**Background**
People who cannot use their hands depend on a carer for every mouthful. We fit out dining places for such people, one home at a time, and need an assistive feeding robot arm: a table-top arm that takes food from bowls and offers it on a spoon. Our own cabinet listens to the user's voice and commands the arm. We set the bowls and the mouth position on site.

**Goals**
- Serve three bowls and the diner anywhere in a 160° sector.
- Scoop 20 mm above the table, 300 to 450 mm from the arm's turning axis.
- Offer the spoon level, 350 mm ahead of that axis, at mouths 250 to 350 mm above the table.
- Carry 50 g of food, and bring it from any bowl to the mouth within 8 s.
- Keep its pose, food included, when power fails or the stop button is pressed.
- Last five years at 150 spoonfuls a day.

**Constraints**
- 20 arms a year, at a price to us of about €6,000.
- Mass up to 6 kg, so that one carer can place it. Base with its connector within 300 × 300 mm.
- It stands on the customer's table, which may be drilled. A hand leaning on the wrist with 100 N must not tip it.
- The spoon may press on the mouth with 15 N at most. A finger caught in a joint may feel 140 N at most (ISO/TS 15066).
- Indoors; wiped after meals. Spilt soup must not reach the drives.
- Supply from our cabinet: 24 V, 100 W, CAN bus and stop loop, through a six-pin GX12 socket.
- Spoon: our polypropylene feeding spoon, with a bevelled handle of 10 × 2.5 mm and a 3.3 mm hanging hole. It must come off without tools.
- The maker is a small precision machine shop. There is no money for moulds or dies, and its gear cutter feeds only along the blank's axis.

The designer's answer:

## From bowl to mouth

The spoon's bowl lies 87 mm ahead of the wrist axis and its inner floor 52 mm below. The shoulder axis stands 143 mm high and 10 mm ahead of the turning axis. For the far bowl the wrist must then be 353 mm ahead of the shoulder and 71 mm below it, a distance of 360 mm. Two 180 mm links with the elbow at 160° span only 355 mm. I take 220 mm each, which span 433 mm.

The nearest bowl uses the wrist most: with the bowl level, the spoon's handle stands 51° from the forearm's line, inside its ±60°. With the spoon's tip at the mouth, the two heights need 85 to 87° of lift and 77 to 101° between the links.

With mass budgets of 0.27 kg for the upper arm and 0.70 kg beyond it, the stretched shoulder carries (0.27 × 0.11 + 0.70 × 0.22) × 9.81 + 0.53 = 2.3 N·m. The 0.53 N·m is my estimate for the elbow's own load.

## Four axes, and what they replace

| Question | Taken | Alternative | Why it loses |
|---|---|---|---|
| Spoon angle | driven wrist | parallel linkage | keeps the spoon level but cannot tilt it to scoop |
| Shoulder reduction | three spur stages, 24:1 | one gear pair | 2.3 N·m from a 0.18 N·m motor at 90 % needs 14:1; with 12 teeth of module 0.8 the wheel is about 135 mm across |
| Elbow motor | inside the forearm | at the shoulder, with a belt | saves 0.161 kg × 0.28 m × 9.81 = 0.44 N·m, which the shoulder can spare, and adds a belt and tensioner |
| Base | worm, 50:1 | spur train and brake | more pieces; the worm's 4.1° lead angle holds by itself |
| Against tipping | four M5 bolts through the table | weight | 100 N × 0.37 m over a 0.113 m lever needs 33 kg |

## Torque at each joint

| Axis | Needed | Available |
|---|---|---|
| Base | about 0.2 N·m to start the stretched arm in 0.2 s | 0.12 × 50 × 0.35 = 2.1 N·m |
| Shoulder | 2.3 N·m, of which the balance spring leaves 1.3 N·m | 0.18 × 24 × 0.9 = 3.9 N·m, limited by the controller to 2.0 N·m |
| Elbow | 0.53 N·m | 0.18 × 24 × 0.9 − 1.75 = 2.1 N·m, with the motor limited to 0.3 A |
| Wrist | 0.07 kg × 0.087 m × 9.81 = 0.06 N·m | 0.12 × 2.94 × 0.9 = 0.32 N·m |

Shoulder and elbow share one drive design: gear frame, motor plate, gears and shafts. That doubles the batches to 40 a year and serves the price. The frame's tongues locate in the housing's pocket and two dowels locate the plate, which keeps the shafts parallel.

A torsion spring on the shoulder shaft gives 11.3 N·mm a degree. It is free at 99° of lift, so at the 8° stop it lifts with 91 × 11.3 = 1,030 N·mm.

## Holding still without power

The shoulder motor has a spring-closed brake: 8 mN·m × 36 × 24 = 6.9 N·m, three times the full load, so a broken balance spring does not drop the arm. The elbow has a sealed friction brake on its first shaft: 0.22 × 8 ≈ 1.75 N·m against 0.53. It needs no power or wiring, but the motor drags it all the time, and it takes nearly half the torque.

## A spoon that gives way

The last wrist wheel sits on a tolerance ring that slips at 0.5 N·m. That is 5.7 N up or down on the bowl, and 0.5 / 0.045 = 11 N straight ahead on its rim. The angle sensor reads the shaft beyond the ring, so a slip does not lose the spoon's position. A sprung tongue in the holder clicks into the spoon's hanging hole, and the spoon pulls out by hand.

## Links, column and stops

Two flat links straddle shoulder and elbow, so each output shaft is held at both ends and the cable runs between them. At the slot a link is 18 × 4 mm less 6 mm, with a section modulus of 208 mm³; even the full 4.7 N·m peak on one link gives 23 MPa. A 100 N hand on the elbow, with motor and weight, makes 22 + 6 = 28 N·m, or 135 MPa on one link; the alloy yields at 276 MPa.

The column turns in a 6003 and a 6001 bearing. Steel pins in milled grooves stop base, shoulder and elbow 2° beyond their working ranges.

## Made without moulds

| Pieces | Material | Process, and what it asks |
|---|---|---|
| Base plate, 5 mm | S235, zinc-plated | laser, drill, tap; 1.8 kg low down |
| Housings, gear frames, motor plates, links, wrist bracket | aluminium 6061-T6 | milled; round inside corners, and bearing seats that share a set-up |
| Worm and bearing caps | aluminium 6061-T6 | turned |
| Column, spacers, sleeves, wrist shafts | stainless steel 303 | turned |
| Worm, joint shafts, most joint gears | 42CrMo4 | turned; teeth cut, most of them hardened |
| First and wrist wheels | brass C360 | turned, hobbed |
| Worm wheel | phosphor bronze | hobbed with plain helical teeth, because the cutter cannot make a throat |
| Shells, covers, spoon holder | PA12 | sintered, mostly with 2 mm walls; no mould to pay for |
| Balance spring | spring steel | coiled |
| Lead seal | silicone | laser-cut |

Gearmotors, brakes, bearings, encoders, angle sensors, the bolt switch and the Oldham coupling are bought. The coupling lets the base motor and worm lie 0.5 mm out of line, so the housing needs no careful alignment.

## Cable across moving joints

Each motor has a board of its own inside the arm or base, so a single 3.5 mm cable with supply and CAN runs from board to board. It forms a sleeved loop behind the base and a coiled cord from shoulder to elbow. Split bushings clamp the jacket, so a pull does not reach a plug. Shells are slit there, and the cable goes in with its plugs on. The limits of the four motor bridges add up to 1.6 A, or 38 W.

## Assembly and service

The worm gearbox is built as a unit, with the bolt switch on its side, slid up to the coupling and screwed down. The shoulder housing goes on the column, then shaft, caps and the bench-built gear train. Shell, nose and side covers follow, then links and elbow. The forearm shell arrives with the wrist in it; its leads are plugged in while it stands 130 mm forward. A hatch in the plate gives access to the base sensor. Side covers come off with one screw each.

## Check against the brief

| Target | Verdict |
|---|---|
| 160° sector | met: 180° |
| Bowls at 300 to 450 mm | met at both ends: 360 mm of the 433 mm span, and 51° of the wrist's 60° |
| Mouth at 250 to 350 mm | met at both ends: lift and elbow stay inside their 10 to 120° and 40 to 160° |
| 50 g of food | met by the torques above; at the shoulder by 2.0 N·m against the 1.3 N·m that the spring leaves |
| 8 s | met: 160° takes 5.3 s at 30°/s, which leaves 2.7 s to lift clear of the bowl and close in on the mouth; the shoulder's whole 64° from the far bowl takes 2.6 s at 25°/s, and most of it runs during the swing |
| Pose without power | met at base, shoulder and elbow; the wrist relies on its gearmotor's friction, to be tested |
| Five years | to be tested, the balance spring first; for 150 × 365 × 5 = 274,000 spoonfuls its fatigue, the wear of the elbow's brake and the life of the motors' brushes must be worked out before release |
| 6 kg | met: 4.5 kg budgeted; the pieces may add up to 5.0 kg |
| 300 × 300 mm | met: 240 × 242 mm over plate and socket |
| 100 N on the wrist | met when bolted: 100 × 370 / (2 × 167) = 111 N on each far bolt, and even a grade 4.6 M5 yields only at 14.2 × 240 = 3,400 N |
| 15 N on the mouth | met up, down and straight ahead; the line from bowl to wrist bypasses the clutch: the shoulder's full 4.7 N·m and up to 1.3 N·m of weight would give 6.0 / 0.23 = 26 N, and the limit in the next row makes it 3.3 / 0.23 = 14 N; on flatter lines the clutch still holds while the shoulder's lever shrinks towards 0.107 m, the height of the lowest mouth above its axis, so at the mouth the controller holds the motor to 0.9 N·m: with the upper arm upright only the elbow's 0.53 N·m adds to it, and 1.4 / 0.107 = 13 N; a push sideways bypasses the clutch too; both to be tested |
| 140 N on a finger | elbow about 110 N, to be tested; shoulder 132 N: the motor's full 4.7 N·m alone would be 188 N at 25 mm from the axis, and the arm's weight adds to it, so the controller limits the motor's current to what gives 2.0 N·m; with the 2.3 − 1.0 = 1.3 N·m of load that the spring leaves, that is 3.3 / 0.025 = 132 N, to be tested because the masses are budgets. With a broken spring the stretched arm no longer lifts and a finger can feel 4.3 / 0.025 = 172 N, but from the nearer bowls the arm still lifts and nobody may notice, so the controller knows the break by the motor's higher current and shuts the arm down, to be tested with the spring left out |
| Soup kept out | sealed or shielded bearings, elbow covers and lead seal serve it, but not yet at base and wrist: the base motor stands bare on its bracket, the wrist motor sits in a ring that is open toward the spoon, and the wrist's angle sensor stands bare ahead of that. All three need splash covers, which the model lacks; then to be tested, wiping included |
| 24 V, 100 W, CAN, GX12 | met: 1.75 A × 24 V = 42 W at most, boards and brake included; supply, CAN and stop loop fill the six pins |
| Spoon off without tools | met: the tongue lets go at a pull of about 6 N |
| €6,000 | not costed; the shared drive, bought gearmotors and printed shells serve it, but parts and machine hours have still to be added up |

Trade-offs:
- Unbolted, the stretched arm tips at an estimated 5 N on the spoon, so it must not be used that way. A sealed switch on the side of the base housing stands over one table bolt and is wired into the stop loop, so the drives stay off until that bolt is home. The bolt is 5 mm longer than the others, and washers under its head set its end to the switch's lever. It goes in last, because the switch feels no other bolt.
- The stop pins are sized for the drives, and miss what a hand can do. A 100 N hand on the elbow at the lower stop puts 100 × 220 / (2 × 11.25) = 980 N on each, against 530 N from the motor's full 4.7 N·m and the weight if one pin takes it all. Thicker pins find no room beside the bearings, so steel bearing caps with solid stop lugs, keyed into the housings, must replace caps and pins, and the links' grooves grow longer. One lug alone must bear twice the 980 N, the motor and the arm's weight: 1,960 + 6,000 / 11.25 = 2,490 N, with the motor's full 4.7 N·m, because a stop must hold even when the controller's limit fails. On the 3 × 3 mm that a pin has in the link, that is 277 MPa, and the aluminium yields at 276 MPa. The sections of lug, key and groove have still to be worked out, and with them the joint bearings, which take the same push.
- The worm wheel without a throat has a smaller contact area. The drive puts 2.1 / 0.025 = 84 N on its teeth; their wear over five years is still to be calculated.

The model that follows does not yet have the steel stop lugs and the splash covers. No arm should go to a diner before they are in, and before the two shoulder limits and the watch on the spring are set and tested.

design.py (build123d, millimetres) builds the pieces and their assembly, and ends with product, the parts list, where each made piece names the folder of its shop programs. Its other words: bodies: what moves as one, the first standing still; joins: how the copies of a body hold; joints: a tree, each at 0 in the pose drawn; stops: copies that meet at the end of a range; couples: gears, screws, belts and cables; springs: their two ends; cables: drawn only; order: each copy with the way it comes from, and how far; show: about six seconds of the product at work; beside: lies by the product; yearly: how many are made in a year; spec: the ratings, loads, sizes and flows of such a product; drives: what moves each axis; tools: tool points with their payload; tolerances: datums, sizes and fits that matter, by piece. Part 1 of 4:

FILE: design.py
"""Voice-controlled feeding arm with four axes: base, shoulder, elbow and wrist."""

import functools
import math
from collections import namedtuple

from build123d import *


X, Y, Z = Vector(1, 0, 0), Vector(0, 1, 0), Vector(0, 0, 1)
Gear = namedtuple("Gear", "module teeth shift")


def facing(at, way):
    """The place of a hole or screw: its mouth, and the way that the mouth looks."""
    return Plane(origin=at, z_dir=way).location


def across(y=0.0, turn=0.0):
    """The place of a round piece that lies along X at y, turned from +Y toward +Z."""
    return Pos(0, y, 0) * Plane.YZ.location * Rot(0, 0, turn)


def on_circle(d, angles=(45, 135, 225, 315)):
    return [(d / 2 * math.cos(math.radians(a)), d / 2 * math.sin(math.radians(a))) for a in angles]


def radial(y, r, angles):
    """Places on a surface of radius r about Y, at angles from +X toward +Z."""
    return [facing((x, y, z), (x, 0, z)) for x, z in on_circle(2 * r, angles)]


def bearing_caps(turn):
    """The places of a joint's two caps, with their stop pins turned from +Y toward +Z."""
    return [across(0, turn) * Rot(flip, 0, 0) for flip in (180, 0)]


def tip_d(gear):
    return gear.module * (gear.teeth + 2 + 2 * gear.shift)


def centres(a, b):
    return a.module * (a.teeth + b.teeth) / 2


SHOULDER_Z, SHOULDER_AHEAD = 143, 10
UPPER_ARM, FOREARM = 220, 220
YAW, LIFT, FOREARM_RISE, SPOON_DIP = 11, 74, 2, 29
BASE_RANGE, LIFT_RANGE, ELBOW_RANGE, WRIST_RANGE = (-90, 90), (10, 120), (40, 160), (-60, 60)  # the controller's
OVERTRAVEL, STOP_PLAY = 2, 0.1  # degrees from the end of a range to the stop; beside a stop pin in its groove
BASE_STOPS, LIFT_STOPS, ELBOW_STOPS = [(low - OVERTRAVEL, high + OVERTRAVEL) for low, high in (BASE_RANGE, LIFT_RANGE, ELBOW_RANGE)]

# ---- Fits and fasteners
EDGE, FINE_EDGE = 0.3, 0.2  # lead-ins
SLIP, TIGHT, PRINT_GAP = 0.02, 0.015, 0.2  # TIGHT: an N7 bearing seat
PRESS, KNURLED, BOND = 0.02, 0.01, 0.03  # on a diameter: a ground press fit, one under a knurl, and play for retaining compound
TONGUE_PLAY = 0.04  # beside each tongue of a gear frame
FLANK_BAND, DOWEL_ZONE = 0.013, 0.012  # plus or minus on the flanks of tongues, their pockets and the shafts' squares; position of a dowel hole
END_PLAY, SHIM = 0.2, 0.3  # of the spur gears' shafts; worm and column are set with a shim of 0.1 to 0.5
PITCH = {1.6: 0.35, 2: 0.4, 3: 0.5, 4: 0.7, 5: 0.8}
CLEAR = {1.6: 1.8, 2: 2.4, 2.2: 2.5, 3: 3.4, 4: 4.5}
SUNK_HEAD = 2.24  # ISO 10642 head, in diameters
CAP_HEAD = {2: (3.8, 1.5), 3: (5.5, 2.5), 4: (7, 3)}  # ISO 4762 head and key
FORMING, PILOT, PILOT_DEPTH = 2.2, 1.75, 7  # thread-forming screw for plastics, and its hole
B6003, B6001, B688, B694, B684, MF74 = (17, 35, 10), (12, 28, 8), (8, 16, 5), (4, 11, 4), (4, 9, 4), (4, 7, 2.5)  # bore, outside, width; sealed or shielded
MF74_FLANGE = (8.2, 0.6)
WALL = 2  # of the printed shells

# ---- Gears
PRESSURE_ANGLE, BACKLASH = 20, 0.04
MOTOR_PINION, FIRST_WHEEL = Gear(0.5, 20, 0), Gear(0.5, 60, 0)
FIRST_PINION, SECOND_WHEEL = Gear(0.5, 14, 0.2), Gear(0.5, 42, -0.2)
SECOND_PINION, OUTPUT_GEAR = Gear(0.8, 12, 0.3), Gear(0.8, 32, -0.3)
WRIST_PINION, WRIST_WHEEL = Gear(0.5, 14, 0.2), Gear(0.5, 24, -0.2)
WORM_WHEEL = Gear(1, 50, 0)
WORM_LEAD, WORM_D, WORM_ROOT, WORM_GROOVE_TIP, WORM_HELIX = 3.15, 15.8, 11.3, 0.7, 4.1

# ---- Gearmotors: 37 mm offset-shaft face (M3 on a 31 circle, 12 x 6 boss, 6 D-shaft, 7 off centre) and N20 face (M1.6 at 9, 3 D-shaft)
GEARHEAD, MOTOR_CAN, MOTOR_BOSS, MOTOR_OFFSET = (37, 20), (33, 20), (12, 6), 7
MOTOR_SHAFT, MOTOR_FLAT, MOTOR_STEP, MOTOR_SHAFT_L = 6, 2.5, 6.5, 20
MOTOR_TAIL, MOTOR_BRAKE = (10, 2), (16, 9)  # rear bearing, and the power-off brake over it on the shoulder's motor: 8 mN m x 36 x 24 = 6.9 N m at the joint
MOTOR_HOLES = [(MOTOR_OFFSET + x, y) for x, y in on_circle(31, (60, 120, 240, 300))]
N20, N20_GEARS, N20_BOSS, N20_HOLES = (12, 10, 24), 9, (4, 0.7), 4.5
N20_SHAFT, N20_FLAT, N20_STEP, N20_SHAFT_L = 3, 1, 2, 10
N20_TAIL, N20_TAB, N20_TAB_AT = (5, 1), (0.3, 1.5, 1.5), 4  # rear bearing and solder tabs
MOTOR_BORE, N20_BORE = (MOTOR_SHAFT + BOND, MOTOR_FLAT + BOND / 2), (N20_SHAFT + BOND, N20_FLAT + BOND / 2)  # a gearhead bears no pressing, so the pinions are bonded, against the step of the flat
SENSOR, SENSOR_ROTOR, SENSOR_SHAFT, SENSOR_FLAT = (11, 12, 2.1), 6, 4, 1.5  # Murata SV01, 4 mm D-hole; it reads 333 degrees
SENSOR_MIDDLE = 90  # the turn of its rotor at the middle of the track, where the flat looks along the case's centre line
MAGNET = (6, 2.5)  # magnetised across, for the AS5600, which reads all round

# ---- Boards
BOARD_T = 1.6
SLAVE, SLAVE_CORNER, BOARD_BOSS, BOARD_SCREW = (44, 28), 3, (5, 3.5), 6.5
SLAVE_HOLES = [(x, y) for x in (-19, 19) for y in (-11, 11)]
PLUGS = {"bus a": (7.7, -10), "bus b": (-7.7, -10), "motor": (-12.2, 10), "encoder": (-3.1, 10), "brake": (4.25, 10), "sensor": (11.5, 10)}  # on the slave board
PLUG_H, BRAKE_PLUG_H = 8, 6  # JST PH and ZH, mated
BASE_SENSOR_PLUG, JOINT_SENSOR_PLUG, WRIST_SENSOR_PLUG = (0, 22.5), (4.5, -7.8), (3, -15.5)
BASE_SENSOR_BOARD, BASE_SENSOR_HOLES = (-6.5, 6.5, -19, 26), [(0, -15.5), (0, 15.5)]
JOINT_SENSOR_BOARD, JOINT_SENSOR_EARS, JOINT_SENSOR_HOLES, JOINT_SENSOR_NOTCH = (-6, 11, -12, 12), (5, 11, -17.5, 17.5), [(8, -14.5), (8, 14.5)], 11
WRIST_SENSOR_BOARD, WRIST_SENSOR_HOLES = (-7, 13, -19, 9.5), [(9.5, -6), (9.5, 6)]
SENSOR_BOARD_BORE = 5

# ---- Base plate, pad and motor bracket
PLATE_T, PLATE_R, PLATE_CENTRE, PLATE_BACK, PLATE_CORNER = 5, 120, (-40, -40), 60, 6  # of steel: it keeps the arm upright under its own weight and payload
TABLE_BOLT, TABLE_BOLTS_AT = 5, [(-94, 15), (-94, 45), (35, 45), (47.2, 7)]  # tapped, for four bolts up through the table and washers as thick as the pads; they take a hand leant on the arm. The last stands 5 out of the plate and shuts the bolt switch
RUBBER_FOOT, RUBBER_INSET = (12, 1), 7
RUBBER_AT = [(PLATE_CENTRE[0] + x, PLATE_CENTRE[1] + y) for x, y in on_circle(2 * (PLATE_R - RUBBER_INSET), range(180, 361, 36))]
RUBBER_AT += [(x, PLATE_BACK - RUBBER_INSET) for x, _ in (RUBBER_AT[0], RUBBER_AT[-1])]
PLATE_TOP = RUBBER_FOOT[1] + PLATE_T
PLATE_HATCH, PLATE_HATCH_CORNER = ((-9, 9), (-22, 34)), 4  # the base's angle sensor is changed through it
WORM_Y, WORM_Z = 32, 34
PAD_X, PAD_Y, PAD_T, PAD_CORNER = (-113, -71), (0, 60), 6, 1
PAD_TOP = PLATE_TOP + PAD_T
BASE_MOTOR_X, BASE_MOTOR_TURN = -76, 45
BRACKET_T, BRACKET_Y, BRACKET_HEEL, BRACKET_TOP, BRACKET_CORNER = 5, (6, 52), -110, 59, 16
BRACKET_AT = [(x, sum(BRACKET_Y) / 2 + y) for x in (-104, -84) for y in (-17, 17)]
BRACKET_SCREWS = [facing((x, y, PAD_TOP + BRACKET_T), Z) for x, y in BRACKET_AT]
BASE_MOTOR = Plane((BASE_MOTOR_X, WORM_Y, WORM_Z), x_dir=Z, z_dir=X).location * Rot(0, 0, BASE_MOTOR_TURN)
BASE_MOTOR_SCREWS = [BASE_MOTOR * Pos(x, y, BRACKET_T) for x, y in MOTOR_HOLES]
COUPLING_D, COUPLING_X, COUPLING_HUB = 17, (-66, -47), 7  # Oldham coupling: it takes 0.75 between the axes of motor and worm, which may lie 0.5 apart
COUPLING_TONGUE, COUPLING_SKEW, COUPLING_DISC_BORE, COUPLING_FLOAT = (4, 2), 45, 7.5, 0.1
COUPLING_HUBS = [Pos(0, 0, end) * Rot(flip, 0, 0) for end, flip in zip(COUPLING_X, (0, 180))]
COUPLING_TAP = facing((COUPLING_D / 2, 0, COUPLING_HUB / 2), X)

# ---- Base housing
HOUSING_HALF, HOUSING_BACK, HOUSING_CHEEK, HOUSING_FRONT = 44, 52, -9, -34
HOUSING_Z, HOUSING_CORNER, HOUSING_EDGE = (10, 66), 6, 4
FOOT_X, FOOT_W, FOOT_TOP, FOOT_CORNER = (38, 60), 40, 13, 2
FOOT_AT = [(x, WORM_Y + y) for x in (-52, 52) for y in (-14, 14)]
FOOT_HOLE, FOOT_WELL = CLEAR[4], (8.5, 4)
FOOT_SCREWS = [facing((x, y, FOOT_TOP - FOOT_WELL[1]), Z) for x, y in FOOT_AT]
UPPER_BEARING_Z, LOWER_BEARING_Z, WHEEL_Z = 52, 17, (28, 40)
HOUSING_BORE = [(55, 10, 43), (38, 43, 52), (B6003[1] - TIGHT, 52, 62), (28, 62, 62.6), (21, 62.6, 66)]
WORM_TUNNEL = 20
WORM_CAP, WORM_CAP_BORE = [(WORM_TUNNEL - SLIP, 30, 44), (30, 44, 46)], [(B688[1] + BOND, 30, 35 + SHIM), (13, 35 + SHIM, 44), (6.6, 44, 46)]
WORM_CAP_HOLES = on_circle(25)
WORM_CAPS = [Pos(0, 0, WORM_Z) * across(WORM_Y) * Rot(0, flip, 0) for flip in (180, 0)]
BOTTOM_COVER, BOTTOM_COVER_BORE = [(71, 6.5, 10), (55 - SLIP, 10, 25)], [(24, 6.5, LOWER_BEARING_Z - SHIM), (B6001[1] - TIGHT, LOWER_BEARING_Z - SHIM, 25)]
WORM_SHIM, COLUMN_SHIM = (13, B688[1]), (20, B6001[1])  # behind the outer rings
BOTTOM_COVER_AT = on_circle(62)
BOTTOM_COVER_SCREWS = [facing((x, y, BOTTOM_COVER[0][1]), -Z) for x, y in BOTTOM_COVER_AT]
CHANNEL_W, CHANNEL_Y, CHANNEL_TOP, CHANNEL_CORNER = 15, (-22, 42), 12.5, 3.5  # for the angle sensor
BASE_PIN, BASE_PIN_R, BASE_PIN_SEAT, BASE_GROOVE = (4, 12), 20, 6, 3.5  # stop pin, bonded under the worm wheel, and the depth of its groove in the bottom cover
BASE_PIN_HOLE = BASE_PIN_SEAT + 0.5
BAY, BAY_Z, BAY_FLOOR, BAY_CORNER = (56, 30), 33, 45, 4.5  # the leads bend in it, 13 from the plugs of the base's slave board
BOLT_SWITCH, BOLT_SWITCH_HOLES = (19.8, 10, 6.4), [(-4.75, 7), (4.75, 7)]  # length, height and thickness of its case; its lever looks down at the end of a table bolt
BOLT_SWITCH_PLACE = Plane((HOUSING_HALF, 1.5, 13), x_dir=Y, z_dir=X).location
BOLT_SWITCH_TAPS = [BOLT_SWITCH_PLACE * Pos(x, y) for x, y in BOLT_SWITCH_HOLES]

# ---- Connector cover
CONNECTOR_BOX, CONNECTOR_POST, CONNECTOR_PILOT = (76, 22, 38), 4.5, 5.2
CONNECTOR_FACE = HOUSING_BACK + CONNECTOR_BOX[1]
BASE_SLAVE = Plane((-6.5, CONNECTOR_FACE - WALL - CONNECTOR_POST, BAY_Z), x_dir=X, z_dir=-Y).location
CONNECTOR_SCREWS_AT, CONNECTOR_BOSS, CONNECTOR_WELL = [(-33, BAY_Z), (33, BAY_Z)], 8.5, (6, 3)
SOCKET_AT, SOCKET_THREAD, SOCKET_NUT = (23.5, 41.5), 12, (14, 2.5)  # GX12 panel socket, M12 x 1
SLEEVE_D, BUS_D, LEAD_D, STOP_LEAD_D, WIRE_D, CORE_D = 10, 3.5, 4, 5, 2, 1
LEADS = {"motor": (-37, 22, LEAD_D), "stop": (-37, 45, STOP_LEAD_D), "sensor": (-6.5, 15, WIRE_D), "bus": (37, 22, BUS_D), "bolt": (37, 45, WIRE_D)}  # x, z and diameter, where they cross the cover's rim
LEAD_GRIP = 0.5  # the cover pinches each lead against the housing

# ---- Strain-relief bushings, which clamp the bus's jacket wherever it leaves a shell, and the coiled cord between two of them
BUSHING_HOLE, BUSHING_HEAD, BUSHING_BARB, BUSHING_GRIP, BUSHING_PLAY = 8, (10, 3.5), (0.4, 2.5), 0.3, 0.1
BUSHING_BOSS, BUSHING_ROOM, BUSHING_SLIT = (13, 10), 10, (3.8, 30)  # the bus is laid in through the slit, with its plugs on
CORD_COIL_D = 12  # over the turns, which are not drawn

# ---- Column and worm, as steps (diameter, from, to)
HEAD_TOP = 121
COLUMN = [(4, 8, 12.8), (10, 12.8, 16.2), (8.8, 16.2, 17.5), (12, 17.5, 28.2), (15 - SLIP, 28.2, 52.2), (17, 52.2, 62), (20, 62, 111), (40, 111, HEAD_TOP), (8 - SLIP, HEAD_TOP, 122.8)]
COLUMN_FLAT_Z = (8, 12)  # two flats, ahead and behind: with the arm straight ahead, the sensor's rotor goes on at the middle of its track
LOCKNUT, LOCKNUT_THREAD = (18, 13.5, 4), (10, 0.75)  # KM0
LOWER_SPACER, LOWER_SPACER_BORE = [(17, 25, 28)], [(12.1, 25, 28)]
UPPER_SPACER, UPPER_SPACER_BORE = [(21, 40, 52)], [(15.1, 40, 52)]
WHEEL_BORE = 15
WHEEL_KEY, WHEEL_KEY_SEAT, WHEEL_KEYWAY, WHEEL_KEY_Z = (5, 10), 4.5, 9.8, 35  # DIN 6885 A 5 x 5 x 10
HEAD_AT, HEAD_DOWEL_AT, HEAD_DOWEL = on_circle(22), (-15.5, 0), (3, 6)
WORM_Z_SPAN = (-10, 10)
WORM_SEAT = B688[0] + PRESS / 2  # m5: it holds the inner rings and leaves the balls their play, as the outer rings are not pressed
WORM = [(6 - SLIP, -55.5, -35.5), (WORM_SEAT, -35.5, -30), (10.5, -30, -10), (WORM_D, *WORM_Z_SPAN), (10.5, 10, 30), (WORM_SEAT, 30, 35.5)]
WORM_FLAT_Z = (-55.5, -47)

# ---- The drive that shoulder and elbow share: X is the joint's axis, Y points to the motor
SECOND_Y = centres(OUTPUT_GEAR, SECOND_PINION)
FIRST_Y = SECOND_Y + centres(SECOND_WHEEL, FIRST_PINION)
MOTOR_Y = FIRST_Y + centres(FIRST_WHEEL, MOTOR_PINION)
JOINT_HALF, JOINT_FACE = 26, 22
POCKET, POCKET_CORNER = (46, 31), 4.5
CAP_SEAT = 18
BEARING_CAP, BEARING_CAP_BORE = [(CAP_SEAT - SLIP, 23, 26), (28, 26, 29)], [(B688[1] - TIGHT, 23, 28), (12, 28, 29)]
CAP_CIRCLE = 22.5
BEARING_CAP_HOLES = on_circle(CAP_CIRCLE)
JOINT_PIN, JOINT_PIN_COLLAR = (3, 10), (4.5, 0.6)  # stop pin: it runs in a groove of the link, and its collar is shut in between link and cap
JOINT_PIN_STEPS = [(JOINT_PIN[0] - BOND, BEARING_CAP[0][1], BEARING_CAP[-1][2]), (JOINT_PIN_COLLAR[0], BEARING_CAP[-1][2], BEARING_CAP[-1][2] + JOINT_PIN_COLLAR[1]),
                   (JOINT_PIN[0], BEARING_CAP[-1][2] + JOINT_PIN_COLLAR[1], BEARING_CAP[0][1] + JOINT_PIN[1])]
JOINT_PIN_SLOT = (-0.1, 0.9)  # along the radius, in the housing's cheek: cap and cheek bear the pin over 6 mm, at 190 MPa if it takes the shoulder's 530 N alone
JOINT_PIN_AT = Pos(CAP_CIRCLE / 2, 0)
SHOULDER_CAPS, ELBOW_CAPS = bearing_caps(180 - sum(LIFT_RANGE) / 2), bearing_caps(-sum(ELBOW_RANGE) / 2)
CABLE_SLOT_W, CABLE_SLOT_ARC = 6, 34  # a six-pin plug passes
FRAME_AT = [(x, z) for x in (0, 14) for z in (-18.7, 18.7)]
FRAME_X, FRAME_WALL_X, FRAME_BAR_Z, FRAME_NOSE, FRAME_BACK = (-12, 18), (3.5, 8.5), (12, 22), (10.5, 3.5), 37.5
FRAME_SCREWS = [facing((x, FRAME_BACK, z), Y) for x, z in FRAME_AT]
CLIP, CLIP_REACH, CLIP_Y = (8, 1), 7, 30  # P-clip for the bus, on the frame's upper bar: width and thickness; from cable to screw
CLIP_TAP, CLIP_Z = Pos(CLIP_REACH, CLIP_Y, FRAME_BAR_Z[1]), FRAME_BAR_Z[1] + CLIP[1] + BUS_D / 2
MOTOR_PLATE_X, MOTOR_PLATE_HALF, MOTOR_PLATE_KNEE, MOTOR_PLATE_END = (-17, -12), 23.5, 30, 77.5
PLATE_SCREWS_AT, PLATE_DOWELS_AT, PLATE_DOWEL = [(34.5, -19), (34.5, 19)], [(26, -14.5), (26, 14.5)], (2, 8)
FRAME_SEAT_SIZES, PLATE_SEAT_SIZES = [[(size[1] - TIGHT / 3, size[2], size[1] - 2) for size in sizes] for sizes in ((B694, B684), (B694, B694))]  # of second and first shaft: diameter, depth, lip
JOINT_MOTOR = Plane((MOTOR_PLATE_X[1], MOTOR_Y, 0), x_dir=Y, z_dir=-X).location
JOINT_MOTOR_SCREWS = [JOINT_MOTOR * Pos(x, y, MOTOR_PLATE_X[1] - MOTOR_PLATE_X[0]) for x, y in MOTOR_HOLES]
MOTOR_PINION_X, FIRST_WHEEL_X, SECOND_WHEEL_X, OUTPUT_GEAR_X = (-22.6, MOTOR_PLATE_X[1] - MOTOR_STEP + EDGE), (-22.3, -18.5), (-11.5, -7.5), (-7, 2.5)
FIRST_PINION_X, SECOND_PINION_X = (-11.6, -7.3), (-7.5, 3)
FIRST_WHEEL_BORE, SECOND_WHEEL_BORE, OUTPUT_GEAR_BORE = 3.5, 5, 9
PINION_SHOULDER = FRAME_WALL_X[0] - END_PLAY
FIRST_SHAFT = [(FIRST_WHEEL_BORE + KNURLED, *FIRST_WHEEL_X), (4, FIRST_WHEEL_X[1], -12), (5.2, -12, -11.6), (tip_d(FIRST_PINION), *FIRST_PINION_X), (5.2, -7.3, PINION_SHOULDER), (4, PINION_SHOULDER, 7.5), (4 - BOND, 7.5, 17)]
SECOND_SHAFT = [(4, -16, -12), (SECOND_WHEEL_BORE + PRESS, -12, -7.5), (tip_d(SECOND_PINION), *SECOND_PINION_X), (5.2, 3, PINION_SHOULDER), (4, PINION_SHOULDER, 11.5)]
MAGNET_HOLDER = [(8, 8.8, 15)]
MAGNET_X = MAGNET_HOLDER[0][2] - MAGNET[1]
MAGNET_HOLDER_BORE = [(SECOND_SHAFT[-1][0] + PRINT_GAP / 2, MAGNET_HOLDER[0][1], SECOND_SHAFT[-1][2]), (2, SECOND_SHAFT[-1][2], MAGNET_X), (MAGNET[0] + PRINT_GAP / 2, MAGNET_X, MAGNET_HOLDER[0][2])]
JOINT_SENSOR = Plane((FRAME_X[1] + BOARD_T, SECOND_Y, 0), x_dir=Y, z_dir=-X).location  # from stop to stop the second shaft turns 331 degrees at most, so no reading repeats
SQUARE, SQUARE_X = 6, (29.7, 35)
SHAFT_SQUARE = SQUARE - 2 * SLIP
OUTPUT_SHAFT = [(7.5, -SQUARE_X[1], -SQUARE_X[0]), (8, -SQUARE_X[0], -6.8), (OUTPUT_GEAR_BORE - SLIP, -6.8, 2.5), (12, 2.5, 8.5), (14, 8.5, 22.5), (10.4, 22.5, 23), (8, 23, SQUARE_X[0]), (7.5, *SQUARE_X)]
OUTPUT_KEY, OUTPUT_KEY_SEAT, OUTPUT_KEYWAY, OUTPUT_KEY_X = (3, 8), 2.7, 5.9, -2  # DIN 6885 A 3 x 3 x 8
SHAFT_SLEEVE, SHAFT_SLEEVE_BORE = [[(d, -23, OUTPUT_GEAR_X[0] - END_PLAY)] for d in (10.6, 8.1)]
ENCODER, ENCODER_TAIL, ENCODER_HUB, ENCODER_HOLES = (18, 6), 14, (8, 4), [(0, -6.5), (0, 6.5)]
BRIDGE_X, BRIDGE_D, BRIDGE_BORE, BRIDGE_LEG = (-25, -23), 20, 7, 6
BRIDGE_LEGS_AT = [(MOTOR_Y + MOTOR_OFFSET, z) for z in (-14, 14)]
ENCODER_PLACE = Plane((BRIDGE_X[0], MOTOR_Y, 0), x_dir=Y, z_dir=-X).location
CARRIER_AT, CARRIER_BLOCK = [(74, -18.5), (74, 18.5)], (8, 7, 7)
CARRIER_BOARD = Plane((0, MOTOR_PLATE_END + WALL + BOARD_BOSS[1], 0), x_dir=Z, z_dir=Y).location

# ---- The elbow's friction brake: a sealed unit on the first shaft, set by the screw in its end to 0.22 N m x 8 = 1.75 N m, against a load of 0.53
BRAKE_CASE, BRAKE_KEY = [(15, FRAME_WALL_X[1], 13.5), (10, 13.5, 21)], 3
BRAKE_FLANGE, BRAKE_HOLES = (6, 23.6, 1.5), [(0, -9.7), (0, 9.7)]
BRAKE_HUB, BRAKE_BORE = (7, 9, FIRST_SHAFT[-1][2]), (4, 1.5)  # the D-bore is bonded to the shaft, so that it has no play
BRAKE_FLAT, BRAKE_FLAT_X = BRAKE_BORE[1] - BOND / 2, BRAKE_HUB[1:]

# ---- Balance spring: 11.3 N mm a degree, 1.0 N m and 1100 MPa at the lower stop
SPRING_WIRE, SPRING_R, SPRING_END_R, SPRING_PITCH, SPRING_TURNS = 2.2, 9, 7.7, 2.52, 6.5
SPRING_HOOK_R, SPRING_HOOK_SUNK, SPRING_LEG, SPRING_PEG = 4.4, 1.6, 17.3, 5.5
SPRING_PRELOAD, SPRING_HOLE, SPRING_PEG_BORE = 25, 2.5, 2.9  # it is coiled so many degrees short of how it sits, and lowering the arm winds it further
SPRING_X = OUTPUT_GEAR_X[1] + SPRING_HOOK_R - SPRING_HOOK_SUNK + SPRING_PITCH * SPRING_TURNS
SPRING_PEG_AT = Rot(0, 0, LIFT) * Pos(-SPRING_HOOK_R, SPRING_END_R, 0)

# ---- Shoulder
ARCH_R, ARCH_FLOOR, ARCH_FRONT, ARCH_WALL, ARCH_SLOT_R = 29.5, HEAD_TOP - SHOULDER_Z, -17.5, 3, 25
HEAD_SCREW_SEAT, HEAD_SCREW_ACCESS, SPIGOT_RECESS = -18.7, 6, (8, 2)
SHOULDER_SKIN = ((-50, 0), (-46, 14.5), (-36, 25.8), (-17.5, 31.7), (0, 33.3), (20, 35.3), (42, 37.2), (65, 38), (84, 32.9), (98, 18.8), (103, 0))  # y, radius
CHEEK, WINDOW, WINDOW_Y = 27.5, 35, 66
SHELL_SCREW_Y, SHELL_SCREW_R, SHELL_SCREW_ANGLES = 10, 34.2, (222, 318)
SHELL_PAD, SHELL_PAD_ANGLES = (7, 5), (*SHELL_SCREW_ANGLES, 55, 125)  # they seat on the housing
SHELL_SCREWS = radial(SHELL_SCREW_Y, SHELL_SCREW_R, SHELL_SCREW_ANGLES)
SHELL_BUSHING = Plane((0, 47, -38), x_dir=X, z_dir=-Z).location
NOSE_SCREWS_AT, NOSE_BOSS, NOSE_WELL = [(-17, -18.7), (17, -18.7)], 6.6, 4.4  # from ahead, below the nose's tip, so that it comes off by itself
NOSE_SCREWS = [facing((x, ARCH_FRONT - WALL, z), -Y) for x, z in NOSE_SCREWS_AT]
NOSE_BUSHING = Pos(0, -28, 30.5) * Rot(90 - sum(LIFT_RANGE) / 2, 0, 0)  # it looks along the upper arm in the middle of its range
COVER_RIM, COVER_FRONT, COVER_NOTCH, COVER_RAIL_Y, COVER_RAIL = 0.8, 8, 20, (24, 42), 1.5  # the notch clears the link up to its upper stop
COVER_SCREW_AT, COVER_SCREW_SEAT, COVER_SCREW_WELL, COVER_BOSS = (76, 17), 29.5, 4.6, 6.5
COVER_BULGE = [(28.5, 56, 30, 21.5), (36, 60, 25, 18.5), (41, 64, 15.5, 13.5), (43, 66, 10.5, 10.5)]  # x, centre y, half length, half height
COVER_RIDGE = [(15, 29.5, 5.5), (62, 31.5, 10.5)]  # y, centre x, radius

# ---- Upper arm
LINK_OUT, LINK_T, LINK_W, LINK_HUBS, LINK_BLEND = 39, 4, 18, (15, 12), 25
SQUARE_DEPTH, SQUARE_CORNER = 5, 1  # the screw draws the socket's floor against the end of the shaft
LINK_BOSSES, LINK_BOSS_T, LINK_SLOT, LINK_SLOT_X = (14, 12), LINK_OUT - SQUARE_X[1] + SQUARE_DEPTH, 6, (37, 188)
LINK_GROOVE = 3.5  # depth, for the stop pins; at the elbow's small hub, which has half the load, the groove is open to the rim
LINKS = [Plane((side * LINK_OUT, 0, 0), x_dir=-Y, z_dir=-side * X).location for side in (-1, 1)]

# ---- Elbow and forearm
ELBOW_R, ELBOW_BACK, ELBOW_SLOT_R, ELBOW_BOSS = 32.6, -15, 26, (5, 3)
ELBOW_BOARD = Plane((0, ELBOW_BACK - ELBOW_BOSS[1], 0), x_dir=Z, z_dir=-Y).location
FOREARM_SKIN = ((-190, 24), (-170, 24.9), (-140, 27.6), (-105, 31.4), (-70, 34.6), (-35, 36), (4, 34.9), (15, 34.2), (29, 28.3), (39.5, 15.5), (43, 0))  # y, radius
ELBOW_SEAM, SCALLOP, SCALLOP_DROP, CAP_NOTCH, CAP_CHEEK, CAP_BLEND = 4, (31, 20), 2, 14.5, 30, 7
ROOT_SCREW_Y, ROOT_SCREW_R, PAIRS = -4, 35, (75, 105, 255, 285)
CAP_SCREW_Y, CAP_SCREW_R, CAP_SCREW_ANGLES = 10, 34.6, (242, 298)
CAP_LIP_Y = 17  # so far the cap's cheeks are thickened, and lie against those of the housing
CAP_BUSHING = Plane((0, 23, -34), x_dir=X, z_dir=-Z).location
SCALLOP_COVER_X, SCALLOP_COVER_L, SCALLOP_COVER_LEAD_IN = 24.4, 12, 1  # a cover closes each scallop, from the housing's face to the seat of the shell
SCALLOP_DISH = [(JOINT_HALF, 23, 13), (33, 30, 18)]  # x, half length, half height
SCALLOP_EAR, SCALLOP_SCREWS_AT = (19, 17.8), [(21.5, -20.2), (21.5, 20.2)]  # x and z of the ears' inner corner and of their screws
SCALLOP_COVERS = [Rot(0, turn, 0) for turn in (0, 180)]

# ---- Wrist: X is its axis, Y points back to the elbow
RING_R, RING_Y, RING_FLOOR_Y, RING_SCREW_Y, RING_BOSS_R, RING_BOSS_W = 24, (12, 30, 40), (27.5, 30.5), 35, 17.5, 18
RING_SLOT, RING_SLOT_AT = (13, 5.5), (0.5, -13)
SEAL_SEAT, SEAL_T, SEAL_SQUEEZE = (14.5, 7), 2, 0.4  # a silicone seal closes the slot round the two leads
SEAL_HOLE, SEAL_HOLES = 1.8, [(-2.5, 0), (2.5, 0)]  # the leads are threaded through before they are crimped
SEAL_PLACE = Plane((RING_SLOT_AT[0], RING_FLOOR_Y[1] - SEAL_T, RING_SLOT_AT[1]), x_dir=X, z_dir=Y).location
RING_SCREWS = radial(RING_SCREW_Y, RING_R, PAIRS)
LAY_Y = centres(WRIST_PINION, WRIST_WHEEL)
N20_Y = 2 * LAY_Y
ANGLE_X, ANGLE_Y, ANGLE_HALF, ANGLE_T, ANGLE_RIB, ANGLE_RIB_Y = (-6.5, 14), (-12.5, RING_FLOOR_Y[0]), 9.5, 3, 2, 13.5
ANGLE_CORNER = 2.2
ANGLE_AT = [(x, z) for x in (1, 10) for z in (-4, 4)]
N20_WALL, N20_POCKET_Y = 1.5, 13  # the motor is sunk into the bracket, which leaves room for its tabs inside the ring
WRIST_MOTOR = Plane((ANGLE_X[0] + N20_WALL, N20_Y, 0), x_dir=Z, z_dir=-X).location
WRIST_SENSOR = Pos(ANGLE_X[0] + ANGLE_T, 0, 0) * across()
CASE_X, CASE_Y, CASE_H, CASE_WALL, CASE_ROOM_Y, CASE_ROOM_H, CASE_CORNER, CASE_PINION_WAY = (-19.5, -6.5), ANGLE_Y, 8, 2.1, (-7, 24), 6.8, 1.5, 9
LUG_X, LUG_H, LUG_AT, GUSSET_X, GUSSET_Y = (-16.5, -6.5), 14, [(-14, 11), (-9, 11)], (-12.25, -10.75), 11
LUG_CORNER, CASE_SCREW_AT = 2, (-16, -9.7)
CASE_DOWEL, CASE_DOWEL_AT, SIDE_SCREW_AT, SIDE_TAP = (2, 6), (2.5, 5.3), (CASE_SCREW_AT[1], 4), 5.5  # y, z: each half is dowelled and screwed to the bracket
WRIST_PINION_X, LAY_WHEEL_X, LAY_PINION_X, WRIST_WHEEL_X, WRIST_WHEEL_BORE = (-13, -9.4), (-12.6, -9.6), (-16.4, -12.6), (-16.2, -13.2), 5
LAYSHAFT = [(4, -19.2, -16.7), (5, -16.7, -16.4), (tip_d(WRIST_PINION), *LAY_PINION_X), (WRIST_WHEEL_BORE + KNURLED, -12.6, -9.3), (4, -9.3, -6.8)]
WRIST_PINION_BLANK = [(tip_d(WRIST_PINION), *WRIST_PINION_X), (5, WRIST_PINION_X[1], ANGLE_X[0] + N20_WALL - N20_STEP + FINE_EDGE)]
SLIP_RING, SLIP_RING_STRIP, SLIP_RING_WAVES = (6, 7), 0.15, 12  # tolerance ring: the last wheel slips on it at 0.5 N m, 6 N on the bowl, and the sensor still reads the spoon
WRIST_SHAFT = [(4, -39, -16.7), (5, -16.7, -16.4), (SLIP_RING[0], -16.4, WRIST_WHEEL_X[1]), (8, WRIST_WHEEL_X[1], -12.8), (5, -12.8, -9.3), (4, -9.3, 1)]
WRIST_FLAT_X = (-3, 1)

# ---- Spoon and holder
HOLDER_X, HOLDER_D, HOLDER_ARM, HOLDER_BRIDGE_Y, HOLDER_ROOF, HOLDER_PLAY = (-42, -27), 21, (13.6, 38, 3), (-35, -30), 1.6, 0.3
TONGUE_W, TONGUE_Y, TONGUE_GAP = 6.5, (-29, -5.5), 0.8  # 7 N a mm; it presses the handle's bevels up into those of hub and bridge
SPOON_HOLE, PIP_Y, PIP_PRESS, PIP_CATCH, PIP_FLANK = 3.3, -25.5, 0.4, 0.4, 25  # the tongue's pip sits in the spoon's hole, and lets go at about 6 N
HOLDER_LEAD_IN = 0.8
HOLDER_BORE = (4, 12.5)  # reamed: a push fit in the nylon, without play
HOLDER_PIN, HOLDER_PIN_WALL = (1.5, 20), 0.3  # spring pin ISO 8752 across hub and shaft: the clutch's 0.5 N m puts 5 MPa on the nylon
SPOON_X = sum(HOLDER_X) / 2
HANDLE, HANDLE_Z, HANDLE_Y = (10, 2.5), -7.3, (-4, -40)
HANDLE_BEVEL = 1.4  # on its upper edges, so that it goes in one way up
SPOON_BOWL = [(-42, -28.8, 4.5, 0.1), (-51, -34, 4.5, 0.2), (-59, -39.2, 7, 0.7), (-67, -43.4, 12.5, 2.4), (-77, -45.4, 16, 4.8), (-87, -45.8, 17, 6), (-97, -45.6, 15.5, 5.2), (-105, -45.2, 11.5, 3.2), (-110, -44.9, 6.5, 1.2), (-112, -44.8, 3, 0.3)]  # y, height of the rim, half width, depth
SPOON_T = 2.4

# ---- Stop button, which lies on the table at the end of its lead
STOP_BUTTON_AT, STOP_BUTTON, STOP_KNOB = Pos(-283, -140, 0), (12, 20, 9), (7, 4)

# ---- The frames of the links
GROUND = Pos(0, 0, 0)
TURRET = Rot(0, 0, YAW)
SHOULDER = TURRET * Pos(0, -SHOULDER_AHEAD, SHOULDER_Z)
ARM = SHOULDER * Rot(-LIFT, 0, 0)
FORE = ARM * Pos(0, -UPPER_ARM, 0) * Rot(LIFT - FOREARM_RISE, 0, 0)
ELBOW = FORE * Rot(0, 0, 180)
WRIST = FORE * Pos(0, -FOREARM, 0)
HAND = WRIST * Rot(SPOON_DIP, 0, 0)


# ================================================================ Sketches and cutters that the pieces share


def half_section(outside, bore=(), edge=EDGE):
    """The corners (r, z) of a turned piece, from its steps (diameter, from, to); outer corners are chamfered."""
    bore = bore or [(0, outside[0][1], outside[-1][2])]
    plain = [(d / 2, z) for d, *ends in outside for z in ends] + [(d / 2, z) for d, *ends in bore for z in ends][::-1]
    corners = []
    for before, here, after in zip(plain[-1:] + plain, plain, plain[1:] + plain[:1]):
        come, go = Vector(here) - Vector(before), Vector(after) - Vector(here)
        size = round(min(edge, 0.3 * come.length, 0.3 * go.length), 2)
        if here[0] and size and come.cross(go).Z > 0:
            corners += [tuple(Vector(here) - come.normalized() * size)[:2], tuple(Vector(here) + go.normalized() * size)[:2]]
        else:
            corners.append(here)
    return corners


def lathe_sketch(corners):
    with BuildSketch(Plane.XZ) as sketch:
        Polygon(*corners, align=None)
    return sketch.sketch


def turned(outside, bore=(), edge=EDGE):
    return lathe_sketch(half_section(outside, bore, edge))


def between(a, b):
    """A rectangle from a[0] to a[1] and from b[0] to b[1]."""
    return Pos(sum(a) / 2, sum(b) / 2) * Face.make_rect(abs(a[1] - a[0]), abs(b[1] - b[0]))


def block(x, y, z):
    return Solid.make_box(abs(x[1] - x[0]), abs(y[1] - y[0]), abs(z[1] - z[0]), Plane((min(x), min(y), min(z))))


def hole(d, depth, point=False):
    """A drilled hole that goes down from its mouth."""
    with BuildPart() as cutter:
        revolve(lathe_sketch([(0, 0), (0, -depth - 0.18 * d * point), (d / 2, -depth), (d / 2, 0)]), Axis.Z)
    return cutter.part


def bored(d, depth, through=False):
    """A seat with a lead-in at its mouth, or at both."""
    far = [(d / 2 + EDGE, -depth), (d / 2, EDGE - depth)] if through else [(d / 2, -depth)]
    with BuildPart() as cutter:
        revolve(lathe_sketch([(0, 0), (0, -depth), *far, (d / 2, -EDGE), (d / 2 + EDGE, 0)]), Axis.Z)
    return cutter.part


def tapped(d, depth):
    """A blind thread, drilled two pitches deeper."""
    core, drilled = (d - PITCH[d]) / 2, depth + 2 * PITCH[d]
    with BuildPart() as cutter:
        revolve(lathe_sketch([(0, 0), (0, -drilled - 0.36 * core), (core, -drilled), (core, -depth), (d / 2, -depth), (d / 2, 0)]), Axis.Z)
    return cutter.part


def countersunk(d, depth, above=0.0):
    """A clearance hole for a countersunk screw; above: how far the head's room runs out of a curved face."""
    head, clear = SUNK_HEAD * d / 2, CLEAR[d] / 2
    with BuildPart() as cutter:
        revolve(lathe_sketch([(0, above), (0, -depth), (clear, -depth), (clear, clear - head), (head, 0), *[(head, above)] * bool(above)]), Axis.Z)
    return cutter.part


def stop_line(r, stops, middle):
    """The centre line of the groove in which a pin runs from stop to stop, about the angle middle."""
    arc = stops[1] - stops[0] - 2 * math.degrees(STOP_PLAY / r)
    return Rot(0, 0, middle - arc / 2) * Edge.make_circle(r, start_angle=0, end_angle=arc)


def stop_groove(line, pin):
    with BuildSketch(Plane.XY.offset((line @ 0).Z)) as sketch:
        SlotArc(Pos(0, 0, -(line @ 0).Z) * line, pin[0] + 2 * STOP_PLAY)
    return sketch.sketch


def d_shape(d, flat):
    """The section of a D-shaft, with its flat toward +X."""
    with BuildSketch() as sketch:
        Circle(d / 2)
        add(between((flat, d), (-d, d)), mode=Mode.SUBTRACT)
    return sketch.sketch


def gear_outline(gear, helix=0.0):
    """Involute teeth, a little higher than the blank; one tooth stands on +X."""
    m, teeth, shift = gear
    pitch_r = m * teeth / 2 / math.cos(math.radians(helix))
    alpha = math.atan(math.tan(math.radians(PRESSURE_ANGLE)) / math.cos(math.radians(helix)))
    base_r, root_r, out_r = pitch_r * math.cos(alpha), pitch_r - m * (1.25 - shift), pitch_r + m * (1.05 + shift)
    half_tooth = (math.pi / 2 + 2 * shift * math.tan(alpha)) / teeth - BACKLASH / 2 / pitch_r + math.tan(alpha) - alpha
    start_r = max(base_r, root_r)
    radii = [start_r + (out_r - start_r) * (k / 4) ** 2 for k in range(5)]

    def flank(tooth, side, r):
        roll = math.acos(min(base_r / r, 1))
        angle = 2 * math.pi * tooth / teeth + side * (half_tooth - math.tan(roll) + roll)
        return Vector(r * math.cos(angle), r * math.sin(angle))

    edges = []
    for k in range(teeth):
        edges += [Edge.make_spline([flank(k, -1, r) for r in radii]), Edge.make_line(flank(k, -1, out_r), flank(k, 1, out_r)), Edge.make_spline([flank(k, 1, r) for r in radii[::-1]])]
        root = [flank(k, 1, start_r), flank(k, 1, root_r), flank(k + 1, -1, root_r), flank(k + 1, -1, start_r)]
        edges += [Edge.make_line(a, b) for a, b in zip(root, root[1:]) if (b - a).length > 1e-6]
    return Wire(edges)


def tooth_gaps(gear, span, helix=0.0):
    """What the hob takes away, from span[0] to span[1] along Z; a positive helix is right-handed."""
    outline, rim = gear_outline(gear, helix), tip_d(gear) / 2 + 1
    if not helix:
        return Solid.extrude(Pos(0, 0, span[0]) * Face(Wire.make_circle(rim), [outline]), Z * (span[1] - span[0]))
    twist = math.degrees((span[1] - span[0]) * math.sin(math.radians(helix)) / (gear.module * gear.teeth))
    teeth = Solid.make_loft([Pos(0, 0, z) * Rot(0, 0, turn) * outline for z, turn in zip(span, (-twist, twist))], ruled=True)
    return Solid.make_cylinder(rim, span[1] - span[0], Plane.XY.offset(span[0])) - teeth


@functools.cache
def skin(rows, wall=0.0):
    """A smooth body of revolution about Y through rows (y, radius); with a wall, the room inside it."""
    ways = [X if rows[0][1] == 0 else Y, -X]
    line = Edge.make_spline([Vector(r, y) for y, r in rows], ways, scale=False)
    if wall:
        line = Edge.make_spline([line @ (k / 30) + Z.cross(line % (k / 30)) * wall for k in range(31)], ways, scale=False)
    start, end = line @ 0, line @ 1
    with BuildPart() as body:
        with BuildSketch():
            with BuildLine():
                add(line)
                Polyline(end, *[Vector(0, start.Y)] * (rows[0][1] != 0), start)
            make_face()
        revolve(axis=Axis.Y)
    return body.part.rotate(Axis.Y, 90)


def bushing_boss(place, rows):
    """The flat seat of a strain-relief bushing, on the skin through rows."""
    with BuildPart() as boss:
        with Locations(place):
            add(hole(*BUSHING_BOSS))
        add(skin(rows, WALL / 2), mode=Mode.SUBTRACT)
    return boss.part


def bushing_hole():
    """A bushing's hole, with room for its barb behind one wall's thickness, and a slit toward +Y."""
    (slit, reach), depth = BUSHING_SLIT, BUSHING_BOSS[1]
    with BuildPart() as cutter:
        revolve(turned([(BUSHING_ROOM, -depth, -WALL), (BUSHING_HOLE, -WALL, WALL)], edge=0), Axis.Z)
        add(block((-slit / 2, slit / 2), (0, reach), (-depth, WALL)))
    return cutter.part


FAR = (-300, 300)  # a cutter that is open on both sides

# ================================================================ Base


def plate_outline():
    (x, y), r = PLATE_CENTRE, PLATE_R
    with BuildSketch() as sketch:
        with BuildLine():
            Polyline((x + r, y), (x + r, PLATE_BACK), (x - r, PLATE_BACK), (x - r, y))
            ThreePointArc((x - r, y), (x, y - r), (x + r, y))
        make_face()
        fillet(sketch.vertices().group_by(Axis.Y)[-1], PLATE_CORNER)
    return sketch.sketch


def plate_hatch():
    with BuildSketch() as sketch:
        add(between(*PLATE_HATCH))
        fillet(sketch.vertices(), PLATE_HATCH_CORNER)
    return sketch.sketch


def make_base_plate():
    with BuildPart() as plate:
        extrude(plate_outline(), PLATE_T, dir=Z)
        extrude(plate_hatch(), PLATE_T, dir=Z, mode=Mode.SUBTRACT)
        with Locations(*BRACKET_AT, *FOOT_AT):
            Hole(4 / 2)
        with Locations(*TABLE_BOLTS_AT):
            Hole(TABLE_BOLT / 2)
    return plate.part


def pad_outline():
    with BuildSketch() as sketch:
        add(between(PAD_X, PAD_Y))
        fillet(sketch.vertices(), PAD_CORNER)
    return sketch.sketch


def make_motor_pad():
    with BuildPart() as pad:
        extrude(pad_outline(), PAD_T, dir=Z)
        with Locations(*BRACKET_AT):
            Hole(CLEAR[4] / 2)
    return pad.part


def bracket_upright():
    with BuildSketch(Plane.YZ.offset(BASE_MOTOR_X)) as sketch:
        add(between(BRACKET_Y, (PAD_TOP, BRACKET_TOP)))
        fillet(sketch.vertices().group_by(Axis.Y)[-1], BRACKET_CORNER)
    return sketch.sketch


def make_motor_bracket():
    with BuildPart() as bracket:
        extrude(bracket_upright(), BRACKET_T, dir=X)
        add(block((BRACKET_HEEL, BASE_MOTOR_X), BRACKET_Y, (PAD_TOP, PAD_TOP + BRACKET_T)))
        with Locations(*BRACKET_SCREWS):
            add(countersunk(4, BRACKET_T), mode=Mode.SUBTRACT)
        with Locations(*BASE_MOTOR_SCREWS):
            add(hole(CLEAR[3], BRACKET_T), mode=Mode.SUBTRACT)
        with Locations(BASE_MOTOR * Pos(0, 0, BRACKET_T)):
            add(bored(MOTOR_BOSS[0], BRACKET_T, through=True), mode=Mode.SUBTRACT)
    return bracket.part


def housing_outline():
    with BuildSketch(Plane.XY.offset(HOUSING_Z[0])) as sketch:
        with BuildLine():
            Polyline((HOUSING_HALF, HOUSING_CHEEK), (HOUSING_HALF, HOUSING_BACK), (-HOUSING_HALF, HOUSING_BACK), (-HOUSING_HALF, HOUSING_CHEEK))
            ThreePointArc((-HOUSING_HALF, HOUSING_CHEEK), (0, HOUSING_FRONT), (HOUSING_HALF, HOUSING_CHEEK))
        make_face()
        fillet(sketch.vertices(), HOUSING_CORNER)
    return sketch.sketch


def housing_feet():
    with BuildSketch(Plane.XY.offset(PLATE_TOP)) as sketch:
        add(between(FOOT_X, (WORM_Y - FOOT_W / 2, WORM_Y + FOOT_W / 2)))
        fillet(sketch.vertices().group_by(Axis.X)[-1], FOOT_CORNER)
        mirror(about=Plane.YZ)
    return sketch.sketch


def housing_bay():
    with BuildSketch(Plane.XZ.offset(-HOUSING_BACK)) as sketch:
        with Locations((0, BAY_Z)):
            RectangleRounded(*BAY, BAY_CORNER)
    return sketch.sketch


HOUSING_SEATS = HOUSING_BORE[0], HOUSING_BORE[2]  # for the bottom cover and the upper bearing
HOUSING_MOUTH, UPPER_SEAT_MOUTH = [facing((0, 0, start), -Z) for _, start, _ in HOUSING_SEATS]
TUNNEL_MOUTHS = [cap * Pos(0, 0, HOUSING_HALF) for cap in WORM_CAPS]
WORM_CAP_TAPS = [cap * Pos(x, y, HOUSING_HALF) for cap in WORM_CAPS for x, y in WORM_CAP_HOLES]
BOTTOM_COVER_TAPS = [facing((x, y, HOUSING_Z[0]), -Z) for x, y in BOTTOM_COVER_AT]
CONNECTOR_TAPS = [facing((x, HOUSING_BACK, z), Y) for x, z in CONNECTOR_SCREWS_AT]
WORM_CAP_TAP, BOTTOM_COVER_TAP, CONNECTOR_TAP = 5, 7.5, 7  # depths

def make_base_housing():
    with BuildPart() as housing:
        extrude(housing_outline(), HOUSING_Z[1] - HOUSING_Z[0], dir=Z)
        fillet(housing.faces().sort_by(Axis.Z)[-1].edges(), HOUSING_EDGE)
        extrude(housing_feet(), FOOT_TOP - PLATE_TOP, dir=Z)
        revolve(turned(HOUSING_BORE, edge=0), Axis.Z, mode=Mode.SUBTRACT)
        for mouth, (d, _, _) in zip((HOUSING_MOUTH, UPPER_SEAT_MOUTH), HOUSING_SEATS):
            with Locations(mouth):
                add(bored(d, 1), mode=Mode.SUBTRACT)
        with Locations(TUNNEL_MOUTHS[1]):
            add(bored(WORM_TUNNEL, 2 * HOUSING_HALF, through=True), mode=Mode.SUBTRACT)
        extrude(housing_bay(), HOUSING_BACK - BAY_FLOOR, dir=-Y, mode=Mode.SUBTRACT)
        with Locations(*FOOT_SCREWS):
            add(hole(FOOT_HOLE, FOOT_TOP - PLATE_TOP), mode=Mode.SUBTRACT)
            Cylinder(FOOT_WELL[0] / 2, FOOT_WELL[1], align=(Align.CENTER, Align.CENTER, Align.MIN), mode=Mode.SUBTRACT)
        with Locations(*WORM_CAP_TAPS, *BOLT_SWITCH_TAPS):
            add(tapped(2, WORM_CAP_TAP), mode=Mode.SUBTRACT)
        with Locations(*BOTTOM_COVER_TAPS):
            add(tapped(3, BOTTOM_COVER_TAP), mode=Mode.SUBTRACT)
        with Locations(*CONNECTOR_TAPS):
            add(tapped(3, CONNECTOR_TAP), mode=Mode.SUBTRACT)
    return housing.part


BASE_SENSOR = Pos(0, 0, CHANNEL_TOP) * Rot(0, 180, 0)
BASE_SENSOR_TAPS, BASE_SENSOR_TAP = [BASE_SENSOR * Pos(x, y) for x, y in BASE_SENSOR_HOLES], 3.2
BASE_PIN_MOUTH = facing((-BASE_PIN_R, 0, WHEEL_Z[0]), -Z)
BASE_STOP_LINE = Pos(0, 0, BOTTOM_COVER[-1][2]) * stop_line(BASE_PIN_R, BASE_STOPS, 180)


def sensor_channel():
    with BuildSketch(Plane.XY.offset(CHANNEL_TOP)) as sketch:
        add(between((-CHANNEL_W / 2, CHANNEL_W / 2), CHANNEL_Y))
        fillet(sketch.vertices(), CHANNEL_CORNER)
    return sketch.sketch


def make_bottom_cover():
    with BuildPart() as cover:
        revolve(turned(BOTTOM_COVER, BOTTOM_COVER_BORE), Axis.Z)
        extrude(sensor_channel(), CHANNEL_TOP, dir=-Z, mode=Mode.SUBTRACT)
        extrude(stop_groove(BASE_STOP_LINE, BASE_PIN), BASE_GROOVE, dir=-Z, mode=Mode.SUBTRACT)
        with Locations(*BOTTOM_COVER_SCREWS):
            add(countersunk(3, HOUSING_Z[0] - BOTTOM_COVER[0][1]), mode=Mode.SUBTRACT)
        with Locations(*BASE_SENSOR_TAPS):
            add(tapped(2, BASE_SENSOR_TAP), mode=Mode.SUBTRACT)
    return cover.part


def key_seat(key, seat, at, tight=SLIP):
    """The floor of a parallel key's seat (DIN 6885, P9), which looks toward +X."""
    with BuildSketch(Plane((seat, 0, at), x_dir=Z, z_dir=X)) as sketch:
        SlotOverall(key[1], key[0] - tight)
    return sketch.sketch


HEAD_TAPS, HEAD_TAP = [Pos(x, y, HEAD_TOP) for x, y in HEAD_AT], 6
HEAD_DOWEL_HOLE = 5.5


def make_column():
    with BuildPart() as column:
        revolve(turned(COLUMN), Axis.Z)
        extrude(key_seat(WHEEL_KEY, WHEEL_KEY_SEAT, WHEEL_KEY_Z), WHEEL_KEY[0], mode=Mode.SUBTRACT)
        for side in (-1, 1):
            add(block(FAR, (side * SENSOR_FLAT, side * SENSOR_SHAFT), COLUMN_FLAT_Z), mode=Mode.SUBTRACT)
        with Locations(*HEAD_TAPS):
            add(tapped(3, HEAD_TAP), mode=Mode.SUBTRACT)
        with Locations((*HEAD_DOWEL_AT, HEAD_TOP)):
            add(hole(HEAD_DOWEL[0], HEAD_DOWEL_HOLE, point=True), mode=Mode.SUBTRACT)
    return column.part


def make_upper_spacer():
    with BuildPart() as spacer:
        revolve(turned(UPPER_SPACER, UPPER_SPACER_BORE), Axis.Z)
    return spacer.part


def make_lower_spacer():
    with BuildPart() as spacer:
        revolve(turned(LOWER_SPACER, LOWER_SPACER_BORE, FINE_EDGE), Axis.Z)
    return spacer.part


WORM_WHEEL_BLANK = [(52.1, *WHEEL_Z)], [(WHEEL_BORE, *WHEEL_Z)]


def make_worm_wheel():
    with BuildPart() as wheel:
        revolve(turned(*WORM_WHEEL_BLANK), Axis.Z)
        add(tooth_gaps(WORM_WHEEL, WHEEL_Z, WORM_HELIX), mode=Mode.SUBTRACT)  # helical teeth without a throat
        add(block((0, WHEEL_KEYWAY), (-WHEEL_KEY[0] / 2, WHEEL_KEY[0] / 2), WHEEL_Z), mode=Mode.SUBTRACT)
        with Locations(BASE_PIN_MOUTH):
            add([hole(BASE_PIN[0] + BOND, BASE_PIN_HOLE, point=True), bored(BASE_PIN[0] + BOND, 1)], mode=Mode.SUBTRACT)
    return wheel.part


def make_worm_shaft():
    """Single start, right hand; a groove crosses +Y at z = 0."""
    top = WORM_D / 2 + 0.2
    flank = (top - WORM_ROOT / 2) * math.tan(math.radians(PRESSURE_ANGLE))
    groove = lathe_sketch([(WORM_ROOT / 2, -WORM_GROOVE_TIP / 2), (top, -WORM_GROOVE_TIP / 2 - flank), (top, WORM_GROOVE_TIP / 2 + flank), (WORM_ROOT / 2, WORM_GROOVE_TIP / 2)])
    with BuildPart() as one_turn:
        sweep(groove, Edge.make_helix(WORM_LEAD, WORM_LEAD, WORM_D / 2), is_frenet=True)
    with BuildPart() as worm:
        revolve(turned(WORM), Axis.Z)
        for k in range(-4, 4):
            add(Pos(0, 0, k * WORM_LEAD) * Rot(0, 0, 90) * one_turn.part, mode=Mode.SUBTRACT)
        add(block((MOTOR_FLAT, MOTOR_SHAFT), FAR, WORM_FLAT_Z), mode=Mode.SUBTRACT)
    return worm.part


WORM_CAP_SCREWS = [Pos(x, y, WORM_CAP[-1][2]) for x, y in WORM_CAP_HOLES]


def make_worm_cap():
    with BuildPart() as cap:
        revolve(turned(WORM_CAP, WORM_CAP_BORE, FINE_EDGE), Axis.Z)
        with Locations(*WORM_CAP_SCREWS):
            add(countersunk(2, WORM_CAP[-1][2] - HOUSING_HALF), mode=Mode.SUBTRACT)
    return cap.part


SOCKET = facing((SOCKET_AT[0], CONNECTOR_FACE, SOCKET_AT[1]), Y)
SOCKET_NUT_AT = Plane((SOCKET_AT[0], CONNECTOR_FACE - WALL, SOCKET_AT[1]), x_dir=X, z_dir=Y).location
CONNECTOR_SCREWS = [facing((x, CONNECTOR_FACE - CONNECTOR_WELL[1], z), Y) for x, z in CONNECTOR_SCREWS_AT]


def make_connector_cover():
    """Carries the base's slave board upright, with its plugs toward the housing. The leads lie in open notches, so their plugs stay on."""
    width, depth, height = CONNECTOR_BOX
    back = Plane.XZ.offset(-CONNECTOR_FACE)
    with BuildPart() as cover:
        with BuildSketch(back):
            with Locations((0, BAY_Z)):
                RectangleRounded(width, height, 2 * WALL)
        extrude(amount=depth)
        fillet(cover.faces().sort_by(Axis.Y)[-1].edges(), 1)
        with BuildSketch(back.offset(WALL)):
            with Locations((0, BAY_Z)):
                RectangleRounded(width - 2 * WALL, height - 2 * WALL, WALL)
            with Locations(*CONNECTOR_SCREWS_AT):
                Circle(CONNECTOR_BOSS / 2, mode=Mode.SUBTRACT)
        extrude(amount=depth, mode=Mode.SUBTRACT)
        with BuildSketch(Plane(BASE_SLAVE)):
            with Locations(*SLAVE_HOLES):
                Circle(BOARD_BOSS[0] / 2)
        extrude(amount=-CONNECTOR_POST)
        with Locations(*[BASE_SLAVE * Pos(x, y) for x, y in SLAVE_HOLES]):
            add(hole(PILOT, CONNECTOR_PILOT), mode=Mode.SUBTRACT)
        with Locations(*CONNECTOR_SCREWS):
            add(hole(CLEAR[3], depth), mode=Mode.SUBTRACT)
            Cylinder(CONNECTOR_WELL[0] / 2, CONNECTOR_WELL[1], align=(Align.CENTER, Align.CENTER, Align.MIN), mode=Mode.SUBTRACT)
        with Locations(SOCKET):
            add(hole(SOCKET_THREAD + 2 * PRINT_GAP, WALL), mode=Mode.SUBTRACT)
        for x, z, d in LEADS.values():
            with Locations((x, HOUSING_BACK, z)):
                Box(d + 4 * PRINT_GAP, d - LEAD_GRIP, d + 4 * PRINT_GAP, align=(Align.CENTER, Align.MIN, Align.CENTER), mode=Mode.SUBTRACT)
    return cover.part


# ================================================================ The drive of shoulder and elbow

CAP_SEAT_MOUTHS = [cap * Pos(0, 0, JOINT_HALF) for cap in bearing_caps(0)]
FRAME_TAPS, FRAME_TAP = [facing((x, JOINT_FACE, z), Y) for x, z in FRAME_AT], 5.5
CHEEK_HOLE = JOINT_HALF - POCKET[0] / 2 + 1  # depth: through, in the pocket's corners too
JOINT_MOUTH = Plane.XZ.offset(-JOINT_FACE)
